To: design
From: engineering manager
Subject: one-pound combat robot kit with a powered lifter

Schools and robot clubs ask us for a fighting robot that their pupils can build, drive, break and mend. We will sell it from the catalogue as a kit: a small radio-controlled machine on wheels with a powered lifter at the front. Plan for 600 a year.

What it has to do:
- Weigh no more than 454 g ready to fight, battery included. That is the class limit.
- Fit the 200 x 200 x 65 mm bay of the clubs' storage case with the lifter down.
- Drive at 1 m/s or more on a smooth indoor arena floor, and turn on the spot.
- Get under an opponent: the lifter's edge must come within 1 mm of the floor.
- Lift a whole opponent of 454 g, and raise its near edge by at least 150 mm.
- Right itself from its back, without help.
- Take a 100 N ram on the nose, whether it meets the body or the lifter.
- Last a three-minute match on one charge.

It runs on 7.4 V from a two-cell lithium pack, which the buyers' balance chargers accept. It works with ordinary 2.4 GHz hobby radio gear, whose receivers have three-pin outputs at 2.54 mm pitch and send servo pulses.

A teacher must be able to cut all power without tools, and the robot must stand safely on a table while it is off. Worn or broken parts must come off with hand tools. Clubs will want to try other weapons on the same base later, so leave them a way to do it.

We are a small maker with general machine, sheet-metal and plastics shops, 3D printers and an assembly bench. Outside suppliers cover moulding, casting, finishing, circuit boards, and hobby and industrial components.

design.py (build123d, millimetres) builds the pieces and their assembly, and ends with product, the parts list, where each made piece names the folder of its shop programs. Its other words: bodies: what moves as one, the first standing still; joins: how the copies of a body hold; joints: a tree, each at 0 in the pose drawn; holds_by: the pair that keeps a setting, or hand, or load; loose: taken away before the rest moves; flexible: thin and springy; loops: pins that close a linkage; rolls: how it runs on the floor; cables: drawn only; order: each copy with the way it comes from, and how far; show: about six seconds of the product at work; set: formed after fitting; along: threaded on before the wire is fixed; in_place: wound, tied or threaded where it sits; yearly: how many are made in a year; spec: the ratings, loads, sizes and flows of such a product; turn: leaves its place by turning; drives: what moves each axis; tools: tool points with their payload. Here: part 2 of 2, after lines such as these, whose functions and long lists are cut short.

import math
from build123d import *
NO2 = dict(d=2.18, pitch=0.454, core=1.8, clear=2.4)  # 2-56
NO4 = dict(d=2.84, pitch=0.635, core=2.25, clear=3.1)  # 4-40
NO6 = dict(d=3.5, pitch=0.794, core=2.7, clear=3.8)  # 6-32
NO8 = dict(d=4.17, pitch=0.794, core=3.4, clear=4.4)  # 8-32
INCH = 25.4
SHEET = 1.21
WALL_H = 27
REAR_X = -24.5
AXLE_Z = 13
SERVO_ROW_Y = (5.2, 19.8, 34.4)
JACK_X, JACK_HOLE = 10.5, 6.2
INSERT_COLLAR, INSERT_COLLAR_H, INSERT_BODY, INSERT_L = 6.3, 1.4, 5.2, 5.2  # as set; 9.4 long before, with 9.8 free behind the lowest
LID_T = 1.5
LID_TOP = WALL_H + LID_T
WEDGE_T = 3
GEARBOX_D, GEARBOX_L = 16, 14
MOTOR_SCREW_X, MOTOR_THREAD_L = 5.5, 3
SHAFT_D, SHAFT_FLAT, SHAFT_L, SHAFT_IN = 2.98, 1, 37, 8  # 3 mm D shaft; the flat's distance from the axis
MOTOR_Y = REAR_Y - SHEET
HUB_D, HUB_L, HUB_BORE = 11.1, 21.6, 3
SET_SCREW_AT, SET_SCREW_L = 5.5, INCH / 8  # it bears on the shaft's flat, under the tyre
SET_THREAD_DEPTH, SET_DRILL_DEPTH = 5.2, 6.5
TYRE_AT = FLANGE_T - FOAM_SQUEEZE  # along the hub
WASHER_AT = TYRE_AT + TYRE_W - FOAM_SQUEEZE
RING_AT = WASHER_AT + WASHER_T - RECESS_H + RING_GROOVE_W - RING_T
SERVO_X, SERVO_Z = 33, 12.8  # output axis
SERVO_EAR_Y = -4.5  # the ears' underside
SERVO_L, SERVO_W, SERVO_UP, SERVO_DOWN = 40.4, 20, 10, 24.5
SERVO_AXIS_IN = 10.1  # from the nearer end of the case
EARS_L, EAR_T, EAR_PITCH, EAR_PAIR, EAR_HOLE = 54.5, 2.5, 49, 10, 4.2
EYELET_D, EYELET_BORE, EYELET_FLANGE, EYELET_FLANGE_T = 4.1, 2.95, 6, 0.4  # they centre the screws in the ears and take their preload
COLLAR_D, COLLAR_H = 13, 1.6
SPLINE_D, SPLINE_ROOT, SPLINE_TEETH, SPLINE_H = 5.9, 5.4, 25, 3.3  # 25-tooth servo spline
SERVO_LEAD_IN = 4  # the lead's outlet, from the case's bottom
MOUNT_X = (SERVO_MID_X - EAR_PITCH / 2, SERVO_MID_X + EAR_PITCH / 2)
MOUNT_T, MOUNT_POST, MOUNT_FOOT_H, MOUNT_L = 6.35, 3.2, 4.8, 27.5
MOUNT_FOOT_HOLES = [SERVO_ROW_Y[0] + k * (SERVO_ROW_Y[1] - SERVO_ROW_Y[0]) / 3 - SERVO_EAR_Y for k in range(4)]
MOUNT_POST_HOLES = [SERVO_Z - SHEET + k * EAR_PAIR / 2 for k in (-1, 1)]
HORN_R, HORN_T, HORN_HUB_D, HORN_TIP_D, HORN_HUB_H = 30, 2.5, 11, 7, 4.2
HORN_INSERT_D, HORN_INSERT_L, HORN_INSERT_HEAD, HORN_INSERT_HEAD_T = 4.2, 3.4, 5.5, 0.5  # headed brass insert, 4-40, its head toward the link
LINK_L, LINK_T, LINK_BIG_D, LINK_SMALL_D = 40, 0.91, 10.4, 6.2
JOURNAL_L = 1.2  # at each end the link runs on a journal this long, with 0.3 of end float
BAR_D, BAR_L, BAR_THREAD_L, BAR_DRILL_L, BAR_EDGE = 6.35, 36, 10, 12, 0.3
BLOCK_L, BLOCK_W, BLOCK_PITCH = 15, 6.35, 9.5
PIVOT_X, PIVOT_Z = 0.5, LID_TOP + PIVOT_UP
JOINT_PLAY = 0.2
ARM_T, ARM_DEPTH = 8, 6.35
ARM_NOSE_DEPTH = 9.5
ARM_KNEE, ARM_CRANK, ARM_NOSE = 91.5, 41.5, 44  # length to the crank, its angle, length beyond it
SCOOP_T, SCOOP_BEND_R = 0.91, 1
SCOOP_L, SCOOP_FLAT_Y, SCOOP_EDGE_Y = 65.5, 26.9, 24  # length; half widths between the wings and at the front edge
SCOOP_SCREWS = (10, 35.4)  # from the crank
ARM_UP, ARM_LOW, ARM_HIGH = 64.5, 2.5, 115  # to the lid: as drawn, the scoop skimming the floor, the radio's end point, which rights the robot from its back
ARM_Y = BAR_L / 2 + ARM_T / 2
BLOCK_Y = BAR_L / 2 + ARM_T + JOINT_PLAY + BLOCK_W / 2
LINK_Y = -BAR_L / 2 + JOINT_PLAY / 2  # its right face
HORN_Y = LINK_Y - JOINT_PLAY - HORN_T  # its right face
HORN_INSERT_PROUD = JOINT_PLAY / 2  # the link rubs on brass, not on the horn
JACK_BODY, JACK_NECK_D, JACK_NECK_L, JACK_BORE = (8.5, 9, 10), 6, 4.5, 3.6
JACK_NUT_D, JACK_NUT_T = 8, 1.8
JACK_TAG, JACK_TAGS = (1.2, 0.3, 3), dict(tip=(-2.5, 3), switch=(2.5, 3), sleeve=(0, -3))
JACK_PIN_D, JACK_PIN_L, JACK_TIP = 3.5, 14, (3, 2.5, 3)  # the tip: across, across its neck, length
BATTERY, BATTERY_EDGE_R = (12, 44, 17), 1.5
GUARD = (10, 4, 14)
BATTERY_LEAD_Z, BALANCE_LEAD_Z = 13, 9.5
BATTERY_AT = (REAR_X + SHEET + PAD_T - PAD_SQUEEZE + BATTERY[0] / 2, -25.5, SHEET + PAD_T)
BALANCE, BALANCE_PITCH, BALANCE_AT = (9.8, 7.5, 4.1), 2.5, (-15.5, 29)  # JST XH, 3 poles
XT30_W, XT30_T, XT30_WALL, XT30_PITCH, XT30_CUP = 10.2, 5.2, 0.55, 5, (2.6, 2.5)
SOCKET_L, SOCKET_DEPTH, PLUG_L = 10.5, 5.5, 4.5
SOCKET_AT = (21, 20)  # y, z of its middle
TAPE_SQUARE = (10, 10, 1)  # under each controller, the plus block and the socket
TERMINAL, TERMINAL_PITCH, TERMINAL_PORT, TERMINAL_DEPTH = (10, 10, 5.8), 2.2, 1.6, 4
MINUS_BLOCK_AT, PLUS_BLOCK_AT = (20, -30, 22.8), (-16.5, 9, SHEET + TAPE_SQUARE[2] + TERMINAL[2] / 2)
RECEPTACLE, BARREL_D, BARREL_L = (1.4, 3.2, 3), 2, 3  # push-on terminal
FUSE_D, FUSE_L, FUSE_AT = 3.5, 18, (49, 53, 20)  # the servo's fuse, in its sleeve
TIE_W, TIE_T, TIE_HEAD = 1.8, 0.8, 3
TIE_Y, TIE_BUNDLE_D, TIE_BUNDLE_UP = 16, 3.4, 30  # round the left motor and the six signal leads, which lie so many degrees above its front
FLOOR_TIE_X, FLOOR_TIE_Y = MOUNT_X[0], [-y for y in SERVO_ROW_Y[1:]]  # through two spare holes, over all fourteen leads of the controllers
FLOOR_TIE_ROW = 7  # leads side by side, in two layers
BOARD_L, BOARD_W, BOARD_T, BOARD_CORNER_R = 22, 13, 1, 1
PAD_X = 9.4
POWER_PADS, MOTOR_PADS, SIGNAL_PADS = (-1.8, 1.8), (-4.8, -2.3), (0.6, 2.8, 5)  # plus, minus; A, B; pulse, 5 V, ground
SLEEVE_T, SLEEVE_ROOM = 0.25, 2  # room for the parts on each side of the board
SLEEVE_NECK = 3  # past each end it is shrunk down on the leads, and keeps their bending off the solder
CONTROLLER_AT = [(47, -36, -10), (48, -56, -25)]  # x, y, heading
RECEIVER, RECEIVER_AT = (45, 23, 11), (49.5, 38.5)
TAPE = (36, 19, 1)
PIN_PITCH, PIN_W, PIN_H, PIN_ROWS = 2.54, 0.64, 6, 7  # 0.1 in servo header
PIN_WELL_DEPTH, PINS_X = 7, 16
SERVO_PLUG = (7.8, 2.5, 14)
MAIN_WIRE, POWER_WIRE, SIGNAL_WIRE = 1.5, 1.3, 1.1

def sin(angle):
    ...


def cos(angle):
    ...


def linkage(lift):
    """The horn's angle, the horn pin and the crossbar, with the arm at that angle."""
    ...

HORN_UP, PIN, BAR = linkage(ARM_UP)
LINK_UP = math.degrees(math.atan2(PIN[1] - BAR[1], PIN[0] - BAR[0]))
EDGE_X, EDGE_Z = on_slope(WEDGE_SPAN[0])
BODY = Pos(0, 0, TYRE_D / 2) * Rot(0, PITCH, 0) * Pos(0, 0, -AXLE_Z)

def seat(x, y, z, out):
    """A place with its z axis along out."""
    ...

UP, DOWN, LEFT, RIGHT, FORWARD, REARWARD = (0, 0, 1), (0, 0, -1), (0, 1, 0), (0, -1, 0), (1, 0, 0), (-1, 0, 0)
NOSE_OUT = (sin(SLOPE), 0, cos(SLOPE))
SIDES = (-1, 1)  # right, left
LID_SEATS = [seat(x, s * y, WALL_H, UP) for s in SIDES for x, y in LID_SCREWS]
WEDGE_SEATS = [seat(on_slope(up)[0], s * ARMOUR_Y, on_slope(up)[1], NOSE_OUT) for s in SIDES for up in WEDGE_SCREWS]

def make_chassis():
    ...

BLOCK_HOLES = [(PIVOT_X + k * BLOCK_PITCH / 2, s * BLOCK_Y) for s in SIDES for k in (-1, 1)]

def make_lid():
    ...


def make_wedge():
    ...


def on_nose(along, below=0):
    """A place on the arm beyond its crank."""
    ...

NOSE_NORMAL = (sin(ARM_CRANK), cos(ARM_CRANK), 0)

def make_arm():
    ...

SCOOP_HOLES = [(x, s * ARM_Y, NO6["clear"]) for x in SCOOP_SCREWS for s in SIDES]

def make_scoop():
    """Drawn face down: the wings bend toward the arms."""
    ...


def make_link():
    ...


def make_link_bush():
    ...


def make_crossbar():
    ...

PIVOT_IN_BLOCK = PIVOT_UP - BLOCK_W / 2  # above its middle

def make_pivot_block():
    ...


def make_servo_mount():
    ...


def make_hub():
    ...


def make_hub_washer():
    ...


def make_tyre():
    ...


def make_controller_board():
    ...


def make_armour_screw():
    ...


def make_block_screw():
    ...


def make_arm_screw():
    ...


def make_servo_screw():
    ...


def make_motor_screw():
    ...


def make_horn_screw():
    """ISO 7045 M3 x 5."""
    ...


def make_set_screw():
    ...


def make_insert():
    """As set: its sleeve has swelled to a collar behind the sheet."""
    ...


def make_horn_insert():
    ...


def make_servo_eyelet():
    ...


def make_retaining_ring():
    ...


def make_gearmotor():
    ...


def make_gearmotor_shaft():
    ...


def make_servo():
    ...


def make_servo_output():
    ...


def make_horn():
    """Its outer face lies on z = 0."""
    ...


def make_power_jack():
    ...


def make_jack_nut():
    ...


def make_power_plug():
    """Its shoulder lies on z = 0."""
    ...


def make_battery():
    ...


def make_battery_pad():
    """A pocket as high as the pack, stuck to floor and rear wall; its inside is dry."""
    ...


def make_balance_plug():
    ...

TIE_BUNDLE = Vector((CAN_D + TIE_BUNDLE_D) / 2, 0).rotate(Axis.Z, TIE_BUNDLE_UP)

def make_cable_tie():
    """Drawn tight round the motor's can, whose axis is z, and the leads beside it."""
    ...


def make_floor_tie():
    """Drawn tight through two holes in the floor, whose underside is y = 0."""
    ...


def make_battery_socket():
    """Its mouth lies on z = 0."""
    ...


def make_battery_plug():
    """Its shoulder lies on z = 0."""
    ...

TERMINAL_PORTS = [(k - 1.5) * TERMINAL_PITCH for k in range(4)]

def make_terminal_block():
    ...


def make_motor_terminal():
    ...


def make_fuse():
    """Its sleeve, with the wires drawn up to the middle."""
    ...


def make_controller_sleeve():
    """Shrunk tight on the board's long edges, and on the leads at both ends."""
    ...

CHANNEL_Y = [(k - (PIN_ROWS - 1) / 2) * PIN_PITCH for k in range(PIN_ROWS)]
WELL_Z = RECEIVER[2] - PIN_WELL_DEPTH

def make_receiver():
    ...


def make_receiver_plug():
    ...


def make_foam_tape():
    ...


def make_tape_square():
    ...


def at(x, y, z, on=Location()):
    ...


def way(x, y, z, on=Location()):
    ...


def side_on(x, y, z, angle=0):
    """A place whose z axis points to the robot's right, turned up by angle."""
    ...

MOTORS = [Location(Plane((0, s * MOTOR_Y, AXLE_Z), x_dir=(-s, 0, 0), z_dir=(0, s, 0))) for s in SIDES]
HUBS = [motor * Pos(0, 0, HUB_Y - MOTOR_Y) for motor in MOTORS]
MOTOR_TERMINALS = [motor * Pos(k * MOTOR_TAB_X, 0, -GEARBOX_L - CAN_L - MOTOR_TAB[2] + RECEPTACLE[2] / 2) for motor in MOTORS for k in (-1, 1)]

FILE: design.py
SERVO = side_on(SERVO_X, SERVO_EAR_Y, SERVO_Z)
MOUNTS = [Location(Plane((x - MOUNT_T / 2, SERVO_EAR_Y, SHEET), x_dir=LEFT, z_dir=(1, 0, 0))) for x in MOUNT_X]
HORN = side_on(SERVO_X, HORN_Y, SERVO_Z, HORN_UP)
HORN_PIN = seat(PIN[0], HORN_Y + HORN_T + HORN_INSERT_PROUD, PIN[1], LEFT)
EAR_SEATS = [seat(x, SERVO_EAR_Y - EAR_T, SHEET + z, RIGHT) for x in MOUNT_X for z in MOUNT_POST_HOLES]
ARMS = [side_on(PIVOT_X, s * ARM_Y + ARM_T / 2, PIVOT_Z, ARM_UP) for s in SIDES]
SCOOP = side_on(PIVOT_X, 0, PIVOT_Z, ARM_UP) * Location(Plane(on_nose(0, -SCOOP_T), x_dir=(cos(ARM_CRANK), -sin(ARM_CRANK), 0), z_dir=-Vector(NOSE_NORMAL)))
WEDGE = Location(Plane((EDGE_X, 0, EDGE_Z), x_dir=LEFT, z_dir=NOSE_OUT))
JACK = Pos(JACK_X, 0, SHEET)
PACK = Pos(BATTERY_AT)
BALANCE_PLUG = Pos(*BALANCE_AT, SHEET)
CONNECTOR = Location(Plane((REAR_X + SHEET + TAPE_SQUARE[2] + XT30_T / 2, SOCKET_AT[0] + SOCKET_L / 2, SOCKET_AT[1]), x_dir=DOWN, z_dir=LEFT))
MINUS_BLOCK, PLUS_BLOCK = Pos(MINUS_BLOCK_AT), Pos(PLUS_BLOCK_AT) * Rot(0, 0, -90)
FUSE = seat(*FUSE_AT, FORWARD)
TIE, FLOOR_TIE = side_on(0, TIE_Y, AXLE_Z), seat(FLOOR_TIE_X, sum(FLOOR_TIE_Y) / 2, 0, FORWARD)
CONTROLLER_TAPES = [Pos(x, y, SHEET) * Rot(0, 0, heading) for x, y, heading in CONTROLLER_AT]
CONTROLLERS = [tape * Pos(0, 0, TAPE_SQUARE[2] + SLEEVE_T + SLEEVE_ROOM) for tape in CONTROLLER_TAPES]
TAPE_SQUARES = [*CONTROLLER_TAPES, Pos(*PLUS_BLOCK_AT[:2], SHEET), seat(REAR_X + SHEET, *SOCKET_AT, FORWARD)]
RADIO = Pos(*RECEIVER_AT, SHEET + TAPE[2])
RADIO_PLUGS = [RADIO * Pos(PINS_X, y, WELL_Z) for y in CHANNEL_Y[2:5]]

RED_WIRE, BLACK_WIRE, BLUE_WIRE, PURPLE_WIRE = "#e0282d rubber", "black rubber", "#2040b0 rubber", "#6a3a9a rubber"
ORANGE_WIRE, BROWN_WIRE = "#f5a02d rubber", "#5a3428 rubber"


def end(place, point, out, straight):
    """Where a wire is fixed, and how far it runs straight from there."""
    return [(place * Pos(Vector(point) + Vector(out) * k)).position for k in (0, straight)]


def pad(k, x, y):
    return end(CONTROLLERS[k], (x, y, BOARD_T + POWER_WIRE / 2), (math.copysign(1, x), 0, 0), BOARD_L / 2 + SLEEVE_NECK - PAD_X)


def port(block, k):
    return end(block, (TERMINAL_PORTS[k], TERMINAL[1] / 2 - TERMINAL_DEPTH, 0), LEFT, TERMINAL_DEPTH + 0.5)


def jack_tag(name, out):
    return end(JACK, Vector(*JACK_TAGS[name], JACK_BODY[2] + 2) + Vector(out) * JACK_TAG[0 if out[0] else 1] / 2, out, 1)


def barrel(k):
    return end(MOTOR_TERMINALS[k], (0, RECEPTACLE[1] / 2 + BARREL_L, 0), LEFT, 0.5)


def channel(k, pin):
    return end(RADIO_PLUGS[k], (pin * PIN_PITCH, 0, SERVO_PLUG[2]), UP, 0.5)


def servo_lead(k):
    return end(SERVO, (-SERVO_AXIS_IN - 1, k * POWER_WIRE, SERVO_LEAD_IN - SERVO_DOWN), (-1, 0, 0), 0.5)


def pack_lead(x, z):
    return end(PACK, (x, BATTERY[1] / 2 + GUARD[1], z), LEFT, 0.5)


def balance_pole(k):
    return end(BALANCE_PLUG, (k * BALANCE_PITCH, -BALANCE[1] / 2, BALANCE[2] / 2), RIGHT, 0.5)


def plug_cup(s):
    return end(CONNECTOR, (-s * XT30_PITCH / 2, 0, PLUG_L + XT30_CUP[1]), UP, 0.5)


def socket_cup(s):
    return end(CONNECTOR, (-s * XT30_PITCH / 2, 0, -SOCKET_L - XT30_CUP[1]), DOWN, 0.5)


def fuse_end(s):
    return end(FUSE, (0, 0, 0), (0, 0, s), FUSE_L / 2 + 0.5)


def tied_down(k, layer):
    """A lead's way rearward under the floor tie: the k-th from the right, in the lower or the upper layer."""
    across, high = (k - (FLOOR_TIE_ROW - 1) / 2) * POWER_WIRE, SHEET + (layer + 0.5) * POWER_WIRE
    return end(FLOOR_TIE, (across, high, TIE_W / 2), DOWN, TIE_W)


def tied_up(k):
    """The way of the k-th signal lead, leftward through the motor's tie."""
    spot = TIE_BUNDLE + Vector((TIE_BUNDLE_D - SIGNAL_WIRE) / 2, 0).rotate(Axis.Z, 60 * k)
    return end(TIE, (spot.X, spot.Y, TIE_W / 2), DOWN, TIE_W)


def wire(finish, d, first, last, *via):
    points = [*first, *map(Vector, via), *reversed(last)]
    runs = [b - a for a, b in zip(points, points[1:])]
    turns = [a.normalized() * b.length + b.normalized() * a.length for a, b in zip(runs[1:-2], runs[2:-1])]
    ways = [runs[0], runs[0], *turns, runs[-1], runs[-1]]
    return {"d": d, "finish": finish, "through": [["frame", at(*p), way(*w.normalized())] for p, w in zip(points, ways)]}


# Rails
#   7.4 V, 6 A at most: pack (10 A; its board cuts out at 8 A and resets itself), XT30 (15 A), 20 AWG wire, the jack's break contact (5 A steady),
#     plus and minus blocks (6 A steady). Pushing while the servo stalls takes 2 x 0.6 + 2.8 + 0.15 = 4.2 A, since the tyres slip at 0.05 N m;
#     a reversal on top of that takes 2 x 1.65 + 2.5 + 0.15 = 6 A for a tenth of a second, and pulls a full pack down to about 7.4 V
#     The power plug opens the jack's contact and stops all drives. It is pulled with the tail raised, and its charging lead is left out
#     The pack lifts out for a balance charger, which takes the XT30 and the three-pole balance plug
#   5 V, 0.15 A: the regulators on the controllers, through their leads to the receiver. The controllers' red lamps show through the lid while the robot is live
# Loads and signals
#   right gearmotor, 1.6 A stalled: controller 1 (four transistors and a shunt, limited to 1.65 A), purple on the marked tab and blue on the other; pulses from channel 1
#   left gearmotor, 1.6 A stalled: controller 2 (the same), blue on the marked tab, as it faces the other way; pulses from channel 2
#   servo, 2.5 A stalled, 2.8 A on a full pack: its own bridge and potentiometer; red wire through a 3 A fuse to the plus block, pulses on channel 3;
#     return to the minus block, since the receiver's pins bear only 3 A
CABLES = [
    # Battery to its plug, and to the balance plug
    wire(RED_WIRE, MAIN_WIRE, pack_lead(BALANCE_PITCH, BATTERY_LEAD_Z), plug_cup(1), (-10, 16.5, 18), (-7, 38.5, 22), (-14.5, 40.5, 22.5)),
    wire(BLACK_WIRE, MAIN_WIRE, pack_lead(-BALANCE_PITCH, BATTERY_LEAD_Z), plug_cup(-1), (-12.5, 17, 13.5), (-9.5, 38.5, 10), (-14.5, 41, 14)),
    wire(RED_WIRE, SIGNAL_WIRE, pack_lead(BALANCE_PITCH, BALANCE_LEAD_Z), balance_pole(1), (-13, 12.5, 9.5)),
    wire(BLUE_WIRE, SIGNAL_WIRE, pack_lead(0, BALANCE_LEAD_Z), balance_pole(0), (-15.5, 13, 9)),
    wire(BLACK_WIRE, SIGNAL_WIRE, pack_lead(-BALANCE_PITCH, BALANCE_LEAD_Z), balance_pole(-1), (-18, 13, 9)),
    # Socket to the jack
    wire(RED_WIRE, MAIN_WIRE, socket_cup(1), jack_tag("tip", REARWARD), (-14, 5, 20.5), (-3, 3, 15.5)),
    wire(BLACK_WIRE, MAIN_WIRE, socket_cup(-1), jack_tag("sleeve", REARWARD), (-13.5, 4.5, 18), (-3, 0, 15)),
    # Jack to the terminal blocks
    wire(RED_WIRE, MAIN_WIRE, jack_tag("switch", UP), port(PLUS_BLOCK, 3), (8, 2.5, 23), (1.5, 3.5, 22), (-7.5, 5.5, 6)),
    wire(BLACK_WIRE, MAIN_WIRE, jack_tag("sleeve", UP), port(MINUS_BLOCK, 0), (12.5, -9, 22), (15, -16.5, 23)),
    # Terminal blocks to the controllers
    wire(RED_WIRE, POWER_WIRE, port(PLUS_BLOCK, 1), pad(0, PAD_X, POWER_PADS[0]),
         (-2, 4.5, 3.5), (2.5, -12, 3.5), (9, -22, 5), *tied_down(5, 1)[::-1], (28, -27, 9), (48, -38, 15.5), (66.5, -42, 17), (68, -42, 10.5)),
    wire(RED_WIRE, POWER_WIRE, port(PLUS_BLOCK, 2), pad(1, PAD_X, POWER_PADS[0]),
         (-4, 3, 3.5), (0.5, -13, 4), (7.5, -26.5, 5), *tied_down(1, 1)[::-1], (28.5, -37.5, 10.5), (46.5, -52.5, 14.5), (64.5, -66, 16.5), (65.5, -66.5, 10.5)),
    wire(BLACK_WIRE, POWER_WIRE, port(MINUS_BLOCK, 3), pad(0, PAD_X, POWER_PADS[1]),
         (20, -18.5, 19.5), (13, -20.5, 13.5), (11.5, -23.5, 9), *tied_down(4, 1)[::-1], (29, -30, 11.5), (48, -36, 16.5), (66, -39, 17), (68, -38, 10.5)),
    wire(BLACK_WIRE, POWER_WIRE, port(MINUS_BLOCK, 2), pad(1, PAD_X, POWER_PADS[1]),
         (18, -19, 20.5), (13, -20.5, 15.5), (11, -29, 10.5), *tied_down(0, 1)[::-1], (28, -40, 9.5), (46.5, -54, 16.5), (65, -62.5, 17), (66.5, -63, 10.5)),
    # Controllers to the motors
    wire(BLUE_WIRE, POWER_WIRE, pad(0, -PAD_X, MOTOR_PADS[0]), barrel(0),
         (24, -30, 4.5), *tied_down(2, 1), (9.5, -26, 9), (8, -20.5, 16.5), (-0.5, -16, 24), (-3, -12, 24)),
    wire(PURPLE_WIRE, POWER_WIRE, pad(0, -PAD_X, MOTOR_PADS[1]), barrel(1), (25, -29, 5), *tied_down(3, 1), (10.5, -25, 10.5), (9.5, -19, 22.5), (6.5, -10.5, 23)),
    wire(BLUE_WIRE, POWER_WIRE, pad(1, -PAD_X, MOTOR_PADS[0]), barrel(3),
         (28, -46.5, 5), (26, -37.5, 3.5), *tied_down(0, 0), (10.5, -32, 6.5), (8, -26.5, 18), (1, -11, 24.5), (-3.5, 2.5, 25)),
    wire(PURPLE_WIRE, POWER_WIRE, pad(1, -PAD_X, MOTOR_PADS[1]), barrel(2),
         (29, -44, 3.5), (25, -32.5, 2.5), *tied_down(1, 0), (11, -30, 3.5), (8.5, -23.5, 17.5), (5.5, -9.5, 25), (5, 3.5, 24.5)),
    # Controllers to the receiver
    wire(ORANGE_WIRE, SIGNAL_WIRE, pad(0, -PAD_X, SIGNAL_PADS[0]), channel(0, -1),
         *tied_down(5, 0), (10, -19, 6), (9.5, -10.5, 14.5), (9.5, 3.5, 19.5), *tied_up(1), (14.5, 28.5, 19.5), (36, 34, 19.5), (49.5, 31.5, 26)),
    wire(RED_WIRE, SIGNAL_WIRE, pad(0, -PAD_X, SIGNAL_PADS[1]), channel(0, 0),
         *tied_down(6, 0), (10.5, -17, 7.5), (12.5, -6.5, 16.5), (10, 5.5, 18.5), *tied_up(0), (17.5, 29, 20), (38.5, 36, 21.5), (50.5, 35, 26)),
    wire(BROWN_WIRE, SIGNAL_WIRE, pad(0, -PAD_X, SIGNAL_PADS[2]), channel(0, 1),
         *tied_down(6, 1), (11.5, -15.5, 9), (12.5, -8, 13.5), (10.5, 5, 17), *tied_up(5), (16.5, 27.5, 18), (35.5, 34.5, 22.5), (51.5, 37, 26)),
    wire(ORANGE_WIRE, SIGNAL_WIRE, pad(1, -PAD_X, SIGNAL_PADS[0]), channel(1, -1),
         (30, -41.5, 5), (26, -32, 3.5), *tied_down(2, 0), (9, -23.5, 5.5), (8.5, -8, 12), (9, 1.5, 17), *tied_up(2), (13.5, 29.5, 19), (39.5, 37, 20), (50.5, 39.5, 26)),
    wire(RED_WIRE, SIGNAL_WIRE, pad(1, -PAD_X, SIGNAL_PADS[1]), channel(1, 0),
         (31, -40.5, 4), (26.5, -31, 2.5), *tied_down(3, 0), (9, -21.5, 3.5), (9.5, -9.5, 12), (6.5, -0.5, 18), *tied_up(3), (13.5, 31, 18.5), (36.5, 37.5, 22), (48, 38, 26)),
    wire(BROWN_WIRE, SIGNAL_WIRE, pad(1, -PAD_X, SIGNAL_PADS[2]), channel(1, 1),
         (32, -40.5, 5), (27, -30, 3), *tied_down(4, 0), (10, -21, 4.5), (9, -11.5, 16), (7.5, 3, 18), *tied_up(4), (14.5, 30, 17), (38, 40.5, 21.5), (53, 41, 26)),
    # Plus block through the fuse to the servo
    wire(RED_WIRE, POWER_WIRE, port(PLUS_BLOCK, 0), fuse_end(-1), (0, 17, 5), (10.5, 27.5, 8.5), (22.5, 42.5, 15.5)),
    wire(RED_WIRE, POWER_WIRE, servo_lead(0), fuse_end(1),
         (14.5, 21, 13.5), (18, 31, 15.5), (39.5, 42, 15.5), (59, 50.5, 14), (77, 54, 11.5), (79, 59.5, 17.5), (70.5, 59.5, 22.5)),
    # Servo to the receiver
    wire(ORANGE_WIRE, POWER_WIRE, servo_lead(1), channel(2, -1),
         (15, 21.5, 15.5), (18.5, 31, 17), (40, 41, 17), (58.5, 49, 16), (77.5, 59, 14.5), (71, 68, 18), (62.5, 55, 23), (63, 49, 26), (63, 44, 25.5)),
    # Servo to the minus block, over its rear mount
    wire(BROWN_WIRE, POWER_WIRE, servo_lead(-1), port(MINUS_BLOCK, 1), (16.5, 13, 12.5), (17, 8, 19), (18, 0, 24), (18.5, -14, 24.8)),
]


def male(thread, length):
    return [{"male": True, "d": thread["d"], "pitch": thread["pitch"], "from": [0, 0, 0], "to": [0, 0, -length]}]


def female(thread, *spans):
    return [{"male": False, "d": thread["d"], "pitch": thread["pitch"], "from": list(a), "to": list(b)} for a, b in spans]


def screw(size, thread, length, grams):
    return {"bought": f"button head socket screw {size} in", "material": "alloy steel", "finish": "blackened steel", "grams": grams, "threads": male(thread, length)}


def copies(name, first, last=None):
    return [f"{name}-{k}" for k in range(first, (last or first) + 1)]


def put(names, direction=None, travel=40):
    names = [names] if isinstance(names, str) else names
    return {"put": names, "from": way(*direction), "travel": travel} if direction else {"put": names}


def led_in(names, *moves):
    return {"put": [names] if isinstance(names, str) else names, "path": [way(*move) for move in moves]}


def back(direction, length=1):
    return tuple(-length * v for v in direction)


M3, M6_FINE = dict(d=3, pitch=0.5), dict(d=6, pitch=0.5)
RED = "#c81e3c anodised aluminium"
GEARMOTOR = "gear motor 16 mm, brushed, metal spur gearbox 33.3:1, 7.4 V, 430 rpm, 1.6 A stalled"
HOBBY_SERVO = "hobby servo standard, metal gears, to 9 V, 2.45 N m, 2.5 A stalled"
SPLINE_TOP = SERVO_UP + COLLAR_H + SPLINE_H
SERVO_RANGE = [linkage(lift)[0] - HORN_UP for lift in (ARM_LOW, ARM_HIGH)]
MOTOR_SWING = 25  # the second motor goes in at a slant, past the first
TAPED = [("Receiver-1", "Foam tape-1"), ("Controller sleeve-1", "Tape square-1"), ("Controller sleeve-2", "Tape square-2"),
         ("Terminal block-2", "Tape square-3"), ("Battery socket-1", "Tape square-4")]
SCOOP_OUT = (-sin(ARM_UP - ARM_CRANK), 0, cos(ARM_UP - ARM_CRANK))


def wheel(k):
    return [f"{name}-{k}" for name in ("Gearmotor shaft", "Hub", "Set screw", "Tyre", "Hub washer", "Retaining ring")]


def wheel_steps(k, out):
    return [put(copies("Motor screw", 2 * k - 1, 2 * k), out), put(f"Hub-{k}", out, 60), put(f"Set screw-{k}", UP),
            put(f"Tyre-{k}", out, 60), put(f"Hub washer-{k}", out), put(f"Retaining ring-{k}", out)]


product = {
    "name": "Antweight combat robot kit with lifter",
    "yearly": 600,
    "pieces": {
        "Chassis": {"folder": "chassis", "material": "aluminium 6061-T6", "finish": "#1c1c22 anodised aluminium"},  # folded in T4, then aged
        "Lid": {"folder": "lid", "material": "PC", "finish": "clear"},
        "Wedge": {"folder": "wedge", "material": "PC", "finish": "clear"},
        "Arm": {"folder": "arm", "material": "PC", "finish": "clear",
                "threads": female(NO6, *[((*on_nose(s), ARM_T / 2), (*on_nose(s, ARM_NOSE_DEPTH), ARM_T / 2)) for s in SCOOP_SCREWS])},
        "Scoop": {"folder": "scoop", "material": "stainless steel 304", "finish": "stainless steel"},
        "Link": {"folder": "link", "material": "stainless steel 304", "finish": "stainless steel"},
        "Link bush": {"folder": "link_bush", "material": "brass C360", "finish": "brass"},
        "Crossbar": {"folder": "crossbar", "material": "aluminium 6061-T6", "finish": "aluminium",
                     "threads": female(NO6, *[((0, 0, s * BAR_L / 2), (0, 0, s * (BAR_L / 2 - BAR_THREAD_L))) for s in SIDES])},
        "Pivot block": {"folder": "pivot_block", "material": "aluminium 6061-T6", "finish": RED,
                        "threads": female(NO6, ((0, -BLOCK_W / 2, PIVOT_IN_BLOCK), (0, BLOCK_W / 2, PIVOT_IN_BLOCK)),
                                          *[((s * BLOCK_PITCH / 2, 0, -BLOCK_W / 2), (s * BLOCK_PITCH / 2, 0, BLOCK_W / 2)) for s in SIDES])},
        "Servo mount": {"folder": "servo_mount", "material": "aluminium 6061-T6", "finish": RED,
                        "threads": female(NO4, *[((x, 0, MOUNT_T / 2), (x, MOUNT_FOOT_H, MOUNT_T / 2)) for x in MOUNT_FOOT_HOLES],
                                          *[((0, y, MOUNT_T / 2), (MOUNT_POST, y, MOUNT_T / 2)) for y in MOUNT_POST_HOLES])},
        "Hub": {"folder": "hub", "material": "aluminium 6061-T6", "finish": RED,
                "threads": female(NO8, ((0, HUB_D / 2, SET_SCREW_AT), (0, HUB_D / 2 - SET_THREAD_DEPTH, SET_SCREW_AT)))},
        "Hub washer": {"folder": "hub_washer", "material": "aluminium 6061-T6", "finish": RED},
        "Tyre": {"folder": "tyre", "material": "foam", "finish": "black foam"},
        "Controller board": {"folder": "controller_board", "material": "FR4", "finish": "green plastic"},
        "Gearmotor": {"bought": GEARMOTOR, "material": "steel", "finish": "zinc steel", "grams": 25.5,
                      "threads": female(NO2, *[((s * MOTOR_SCREW_X, 0, 0), (s * MOTOR_SCREW_X, 0, -MOTOR_THREAD_L)) for s in SIDES])},
        "Gearmotor shaft": {"bought": GEARMOTOR, "material": "steel", "finish": "steel", "grams": 2.5},
        "Servo": {"bought": HOBBY_SERVO, "material": "pa6, glass-filled", "finish": "black plastic", "grams": 57},
        "Servo output": {"bought": HOBBY_SERVO, "material": "brass", "finish": "brass", "grams": 3,
                         "threads": female(M3, ((0, 0, SPLINE_TOP), (0, 0, SPLINE_TOP - 6)))},
        "Horn": {"bought": "servo horn, single arm, 25 teeth, 30 mm", "material": "pa6, glass-filled", "finish": "black plastic", "grams": 1.2},  # its last hole is opened for the insert
        "Horn insert": {"bought": "heat-set insert 4-40, headed, short, knurled", "material": "brass", "finish": "brass", "grams": 0.25,
                        "threads": female(NO4, ((0, 0, 0), (0, 0, -HORN_INSERT_L)))},
        "Servo eyelet": {"bought": "servo mounting eyelet, brass, 4.1 x 2.5, flange 6", "material": "brass", "finish": "brass", "grams": 0.2},
        "Horn screw": {"bought": "ISO7045 M3x5"},
        "Armour screw": screw("6-32 x 1/4", NO6, INCH / 4, 0.65),
        "Block screw": screw("6-32 x 3/8", NO6, INCH * 3 / 8, 0.8),
        "Arm screw": screw("6-32 x 1/2", NO6, INCH / 2, 1),
        "Servo screw": screw("4-40 x 1/4", NO4, INCH / 4, 0.4),
        "Motor screw": screw("2-56 x 1/8", NO2, INCH / 8, 0.15),
        "Set screw": {"bought": "socket set screw 8-32 x 1/8 in, cup point", "material": "alloy steel", "finish": "blackened steel", "grams": 0.2, "threads": male(NO8, SET_SCREW_L)},
        "Insert": {"bought": "blind rivet nut 6-32, knurled, flush head, for a 7/32 in hole", "material": "steel", "finish": "zinc steel", "grams": 0.7, "set": True,
                   "threads": female(NO6, ((0, 0, 0), (0, 0, -INSERT_L)))},
        "Retaining ring": {"bought": "external retaining ring (circlip) 7/16 in", "material": "spring steel", "finish": "blackened spring steel", "grams": 0.2, "flexible": True},
        "Power jack": {"bought": "jack socket 3.5 mm, mono, switched, panel, 5 A", "material": "pa6, glass-filled", "finish": "black plastic", "grams": 1.5, "threads": male(M6_FINE, JACK_NECK_L)},
        "Jack nut": {"bought": "panel nut M6 x 0.5", "material": "brass", "finish": "nickel", "grams": 0.4, "threads": female(M6_FINE, ((0, 0, 0), (0, 0, -JACK_NUT_T)))},
        "Power plug": {"bought": "jack plug 3.5 mm, mono, angled", "material": "brass in pvc", "finish": "black plastic", "grams": 3},
        "Battery": {"bought": "lithium polymer battery pack 2S, 7.4 V, 300 mAh, 35 C, with balance lead, and protection board 8 A that reads its own thermistor, in its shrink sleeve",
                    "material": "lithium polymer", "finish": "dark grey plastic", "grams": 19},
        "Battery pad": {"bought": "self-adhesive foam strip 2 mm, 48 wide", "material": "foam", "finish": "black foam", "grams": 0.9},
        "Balance plug": {"bought": "JST XH plug, 3 poles", "material": "pa6", "finish": "white plastic", "grams": 0.3},
        "Cable tie": {"bought": "cable tie 1.8 x 71, cut off", "material": "pa6", "finish": "black plastic", "grams": 0.1},
        "Floor tie": {"bought": "cable tie 1.8 x 71, cut off short", "material": "pa6", "finish": "black plastic", "grams": 0.1},
        "Battery plug": {"bought": "XT30 connector, battery side, 2 poles, 15 A", "material": "pa6", "finish": "yellow plastic", "grams": 0.9},
        "Battery socket": {"bought": "XT30 connector, load side, 2 poles, 15 A", "material": "pa6", "finish": "yellow plastic", "grams": 0.8},
        "Terminal block": {"bought": "push-in terminal block, 4 ports, 6 A", "material": "pa6", "finish": "#e6dcc3 plastic", "grams": 0.8},
        "Motor terminal": {"bought": "push-on crimp terminal 2 mm", "material": "brass", "finish": "tinned", "grams": 0.1},
        "Fuse": {"bought": "fuse 3 A, slow, miniature, axial leads, in heat-shrink sleeve", "material": "polyolefin", "finish": "dark grey plastic", "grams": 0.4},
        "Controller sleeve": {"bought": "heat-shrink sleeve 12.7 mm, clear", "material": "PVC", "finish": "clear", "grams": 0.3, "flexible": True},
        "Receiver": {"bought": "radio receiver 2.4 GHz, 6 channels, 5 V", "material": "ABS", "finish": "#303036 plastic", "grams": 12},
        "Receiver plug": {"bought": "servo plug, 3 poles, 2.54 mm", "material": "pa6", "finish": "black plastic", "grams": 0.4},
        "Foam tape": {"bought": "double-sided foam tape 1 mm", "material": "foam", "finish": "black foam", "grams": 0.2},
        "Tape square": {"bought": "double-sided foam tape 1 mm, 10 x 10", "material": "foam", "finish": "black foam", "grams": 0.05},
    },
    "bodies": {
        "frame": ["Chassis-1"],
        "right wheel": wheel(1),
        "left wheel": wheel(2),
        "horn": ["Servo output-1", "Horn-1", "Horn screw-1", "Horn insert-1", "Link bush-1", "Servo screw-9"],
        "link": ["Link-1"],
        "arm": ["Arm-1", "Arm-2", "Crossbar-1", "Scoop-1", *copies("Arm screw", 3, 4), *copies("Armour screw", 11, 14)],
        "power plug": ["Power plug-1"],
    },
    "joins": [
        *[[name, "Chassis-1", "stake"] for name in copies("Insert", 1, 10)],
        ["Horn insert-1", "Horn-1", "press"],  # pressed in hot: the nylon flows into its knurl
        *[[f"Motor terminal-{k}", f"Gearmotor-{(k + 1) // 2}", "press"] for k in range(1, 5)],
        *[[name, "Receiver-1", "press"] for name in copies("Receiver plug", 1, 3)],
        *[[f"Controller sleeve-{k}", f"Controller board-{k}", "crimp"] for k in (1, 2)],  # shrunk on by heat
        ["Battery plug-1", "Battery socket-1", "press"],
        *[[name, tape, "glue"] for held, tape in TAPED for name in (held, "Chassis-1")],
        ["Battery pad-1", "Chassis-1", "glue"], ["Battery pad-1", "Battery-1", "clamp"],
        ["Cable tie-1", "Gearmotor-2", "tie"], ["Floor tie-1", "Chassis-1", "tie"],
        # Medium threadlocker, which a key undoes; on the pivots it is a dry patch at the screw's tip, which can't creep onto the polycarbonate
        *[[f"Arm screw-{k}", f"Pivot block-{k}", "glue"] for k in (1, 2)],
        *[[f"Set screw-{k}", f"Hub-{k}", "glue"] for k in (1, 2)],
        *[[f"Motor screw-{k}", f"Gearmotor-{(k + 1) // 2}", "glue"] for k in range(1, 5)],
        *[[f"Servo screw-{k + 1}", f"Servo mount-{k // 2 % 2 + 1}", "glue"] for k in range(8)],
        ["Servo screw-9", "Horn insert-1", "glue"], ["Servo screw-9", "Link bush-1", "glue"],  # the bush stays on its screw when the lid comes off
    ],
    "joints": [
        {"name": "right wheel", "type": "hinge", "on": "frame", "moves": "right wheel", "at": at(0, -MOTOR_Y, AXLE_Z), "axis": [0, 1, 0]},
        {"name": "left wheel", "type": "hinge", "on": "frame", "moves": "left wheel", "at": at(0, MOTOR_Y, AXLE_Z), "axis": [0, 1, 0]},
        {"name": "servo", "type": "hinge", "on": "frame", "moves": "horn", "at": at(0, 0, SERVO_UP, SERVO), "axis": [0, -1, 0], "range": SERVO_RANGE},
        {"name": "horn pin", "type": "hinge", "on": "horn", "moves": "link", "at": at(PIN[0], LINK_Y + LINK_T / 2, PIN[1]), "axis": [0, -1, 0]},
        {"name": "lift", "type": "hinge", "on": "frame", "moves": "arm", "at": at(PIVOT_X, 0, PIVOT_Z), "axis": [0, -1, 0], "range": [ARM_LOW - ARM_UP, ARM_HIGH - ARM_UP]},
        {"name": "power plug", "type": "slide", "on": "frame", "moves": "power plug", "at": at(0, 0, -JACK_NECK_L, JACK), "axis": way(*DOWN), "range": [0, JACK_PIN_L + 1],
         "loose": True, "holds_by": ["Power jack-1", "Power plug-1"]},  # pulled out to switch on
    ],
    "loops": [{"between": ["link", "arm"], "at": at(BAR[0], LINK_Y + LINK_T / 2, BAR[1]), "axis": [0, -1, 0]}],
    "drives": [
        {"joint": "right wheel", "by": ["Gearmotor-1", "Gearmotor shaft-1"], "rated": 0.05, "peak": 0.16, "speed": 2580, "brake": False},
        {"joint": "left wheel", "by": ["Gearmotor-2", "Gearmotor shaft-2"], "rated": 0.05, "peak": 0.16, "speed": 2580, "brake": False},
        {"joint": "servo", "by": ["Servo-1", "Servo output-1"], "rated": 0.82, "peak": 2.45, "speed": 330, "brake": False},
    ],
    "tools": [{"on": "Scoop-1", "at": at(SCOOP_L - 10, 0, 0, SCOOP), "payload_kg": 0.454}],
    "rolls": {"along": [1, 0, 0], "wheels": [["right wheel", "Tyre-1"], ["left wheel", "Tyre-2"]]},
    "cables": CABLES,
    "order": [
        put("Chassis-1"),
        put(copies("Insert", 1, 6), UP), put(copies("Insert", 7, 10), NOSE_OUT),
        led_in(["Gearmotor-1", "Gearmotor shaft-1"], (0, 38, 0), (26, 0, 0), (0, 0, 40)),
        {**led_in(["Gearmotor-2", "Gearmotor shaft-2"], (52 * sin(MOTOR_SWING), -52 * cos(MOTOR_SWING), 0), (0, 0, 40)),
         "turn": {"at": at(GEARBOX_D / 2, MOTOR_Y, AXLE_Z), "axis": way(*UP), "angle": MOTOR_SWING}},
        led_in(copies("Motor terminal", 1, 2), (0, 4, 0), (0, 0, 30)),
        led_in(copies("Motor terminal", 3, 4), (0, -4, 0), (0, 0, 30)),
        put("Power jack-1", UP), put("Jack nut-1", DOWN),
        *wheel_steps(1, RIGHT), *wheel_steps(2, LEFT),
        put("Foam tape-1", UP), put("Receiver-1", UP), put(copies("Tape square", 1, 3), UP), led_in("Tape square-4", (2, 0, 0), (0, 0, 30)),
        *[step for k in (1, 2) for step in (
            {"group": f"controller {k}", "steps": [put(f"Controller board-{k}"), {"put": [f"Controller sleeve-{k}"], "from": way(1, 0, 0, CONTROLLERS[k - 1]), "travel": 30}]},
            led_in(f"@controller {k}", (0, 0, 8), (0, 8, 0), (0, 0, 30)))],
        {"group": "servo", "steps": [
            put(["Servo-1", "Servo output-1"]), put(copies("Servo eyelet", 1, 4), RIGHT), put(copies("Servo mount", 1, 2), LEFT, 50), put(copies("Servo screw", 1, 4), RIGHT),
            {"group": "horn", "steps": [put("Horn-1"), put("Horn insert-1", LEFT)]}, put("@horn", RIGHT), put("Horn screw-1", RIGHT)]},
        put("@servo", UP), put(copies("Servo screw", 5, 8), DOWN),
        put(copies("Terminal block", 1, 2), UP), put("Fuse-1", UP), led_in("Battery socket-1", (2, 0, 0), (0, 0, 30)),
        *[put(name, UP) for name in copies("Receiver plug", 1, 3)],
        {"put": ["Cable tie-1"], "in_place": "tied"}, {"put": ["Floor tie-1"], "in_place": "tied"},
        # All wiring is done, and the power plug is in, before the battery is joined
        put("Power plug-1", DOWN), put("Battery pad-1", UP), put("Battery-1", UP), led_in("Balance plug-1", (0, 0, 6), (0, 11, 0), (0, 0, 30)),
        led_in("Battery plug-1", (0, 2 * SOCKET_DEPTH, 0), (0, 0, 30)),
        {"group": "lifter", "steps": [
            put("Arm-1"), put("Pivot block-1", RIGHT), put("Arm screw-1", LEFT),
            put("Link-1", LEFT), put("Crossbar-1", LEFT), put("Arm screw-3", RIGHT),
            {"group": "left arm", "steps": [put("Arm-2"), put("Pivot block-2", LEFT), put("Arm screw-2", RIGHT)]},
            put("@left arm", LEFT), put("Arm screw-4", LEFT),
            put("Scoop-1", SCOOP_OUT), put(copies("Armour screw", 11, 14), SCOOP_OUT),
            put("Lid-1", DOWN), put(copies("Block screw", 1, 4), DOWN)]},
        put("@lifter", UP, 60),
        {"group": "link pin", "steps": [put("Servo screw-9"), put("Link bush-1", RIGHT)]}, put("@link pin", LEFT, 100),
        put(copies("Armour screw", 1, 6), UP),
        put("Wedge-1", NOSE_OUT), put(copies("Armour screw", 7, 10), NOSE_OUT),
    ],
    "show": [
        {"move": {"servo": SERVO_RANGE[0]}, "seconds": 1},
        {"move": {"roll": 220}, "seconds": 1.5},
        {"move": {"servo": SERVO_RANGE[1]}, "seconds": 0.8},
        {"move": {"roll": 0}, "seconds": 1.5},
        {"move": {"servo": SERVO_RANGE[0]}, "seconds": 0.8},
        {"move": {"servo": 0}, "seconds": 0.6},
    ],
    "spec": {"grams": 445, "volts": 7.4,
             "work": [{"drive": "servo", "by": "motor", "out": "lift", "travel": 90, "newtons": 670, "rated": 2450}],  # a whole opponent on the scoop; the servo's stall
             "loads": [{"on": "Scoop-1", "newtons": 4.5, "way": [0, 0, -1], "at": at(SCOOP_L - 10, 0, 0, SCOOP)},
                       {"on": "Wedge-1", "newtons": 100, "way": way(*back(NOSE_OUT)), "at": at(0, 20, WEDGE_T, WEDGE)}]},  # ramming
}

if __name__ == "__main__":
    armour_screw, arm_screw, servo_screw = make_armour_screw(), make_arm_screw(), make_servo_screw()

    def placed(piece, places):
        return [BODY * place * piece for place in places]

    assembly = Compound(children=[
        BODY * make_chassis(),  # Chassis-1
        *placed(make_insert(), LID_SEATS + WEDGE_SEATS),  # Insert
        BODY * Pos(0, 0, WALL_H) * make_lid(),  # Lid-1
        BODY * WEDGE * make_wedge(),  # Wedge-1
        *placed(armour_screw, [place * Pos(0, 0, LID_T) for place in LID_SEATS]),  # Armour screw
        *placed(armour_screw, [place * Pos(0, 0, WEDGE_T) for place in WEDGE_SEATS]),  # Armour screw
        *placed(make_gearmotor(), MOTORS),  # Gearmotor
        *placed(make_gearmotor_shaft(), MOTORS),  # Gearmotor shaft
        *placed(make_motor_screw(), [motor * Pos(k * MOTOR_SCREW_X, 0, SHEET) for motor in MOTORS for k in (-1, 1)]),  # Motor screw
        *placed(make_hub(), HUBS),  # Hub
        *placed(make_set_screw(), [hub * seat(0, SHAFT_FLAT + SET_SCREW_L, SET_SCREW_AT, LEFT) for hub in HUBS]),  # Set screw
        *placed(make_tyre(), [hub * Pos(0, 0, TYRE_AT) for hub in HUBS]),  # Tyre

        *placed(make_hub_washer(), [hub * Pos(0, 0, WASHER_AT) for hub in HUBS]),  # Hub washer
        *placed(make_retaining_ring(), [hub * Pos(0, 0, RING_AT) * Rot(0, 0, -40) for hub in HUBS]),  # Retaining ring
        BODY * SERVO * make_servo(),  # Servo-1
        BODY * SERVO * Rot(0, 0, HORN_UP) * make_servo_output(),  # Servo output-1
        BODY * HORN * make_horn(),  # Horn-1
        BODY * HORN * make_horn_screw(),  # Horn screw-1
        BODY * HORN_PIN * make_horn_insert(),  # Horn insert-1
        *placed(make_servo_mount(), MOUNTS),  # Servo mount
        *placed(make_servo_eyelet(), EAR_SEATS),  # Servo eyelet
        *placed(servo_screw, [place * Pos(0, 0, EYELET_FLANGE_T) for place in EAR_SEATS]),  # Servo screw
        *placed(servo_screw, [seat(x, y, 0, DOWN) for x in MOUNT_X for y in SERVO_ROW_Y[:2]]),  # Servo screw
        BODY * HORN_PIN * make_link_bush(),  # Link bush-1
        BODY * HORN_PIN * Pos(0, 0, JOURNAL_L) * servo_screw,  # Servo screw-9
        BODY * side_on(BAR[0], LINK_Y + LINK_T, BAR[1], LINK_UP) * make_link(),  # Link-1
        *placed(make_pivot_block(), [Pos(PIVOT_X, s * BLOCK_Y, LID_TOP + BLOCK_W / 2) for s in SIDES]),  # Pivot block
        *placed(make_block_screw(), [seat(x, y, WALL_H, DOWN) for x, y in BLOCK_HOLES]),  # Block screw
        *placed(make_arm(), ARMS),  # Arm
        *placed(arm_screw, [seat(PIVOT_X, s * (BAR_L - JOINT_PLAY) / 2, PIVOT_Z, (0, -s, 0)) for s in SIDES]),  # Arm screw
        BODY * side_on(BAR[0], 0, BAR[1]) * make_crossbar(),  # Crossbar-1
        *placed(arm_screw, [seat(BAR[0], s * (BAR_L / 2 + ARM_T), BAR[1], (0, s, 0)) for s in SIDES]),  # Arm screw
        BODY * SCOOP * make_scoop(),  # Scoop-1
        *placed(armour_screw, [SCOOP * seat(x, y, 0, DOWN) for x, y, _ in SCOOP_HOLES]),  # Armour screw
        BODY * JACK * make_power_jack(),  # Power jack-1
        BODY * JACK * Pos(0, 0, -SHEET) * make_jack_nut(),  # Jack nut-1
        BODY * JACK * Pos(0, 0, -JACK_NECK_L) * make_power_plug(),  # Power plug-1
        BODY * PACK * make_battery(),  # Battery-1
        BODY * PACK * Pos(0, GUARD[1] / 2, 0) * make_battery_pad(),  # Battery pad-1
        BODY * BALANCE_PLUG * make_balance_plug(),  # Balance plug-1
        BODY * TIE * make_cable_tie(),  # Cable tie-1
        BODY * FLOOR_TIE * make_floor_tie(),  # Floor tie-1
        BODY * CONNECTOR * make_battery_plug(),  # Battery plug-1
        BODY * CONNECTOR * make_battery_socket(),  # Battery socket-1
        *placed(make_tape_square(), TAPE_SQUARES),  # Tape square
        *placed(make_terminal_block(), [MINUS_BLOCK, PLUS_BLOCK]),  # Terminal block
        *placed(make_motor_terminal(), MOTOR_TERMINALS),  # Motor terminal
        BODY * FUSE * make_fuse(),  # Fuse-1
        *placed(make_controller_board(), CONTROLLERS),  # Controller board
        *placed(make_controller_sleeve(), CONTROLLERS),  # Controller sleeve
        BODY * RADIO * Pos(0, 0, -TAPE[2]) * make_foam_tape(),  # Foam tape-1
        BODY * RADIO * make_receiver(),  # Receiver-1
        *placed(make_receiver_plug(), RADIO_PLUGS),  # Receiver plug
    ])
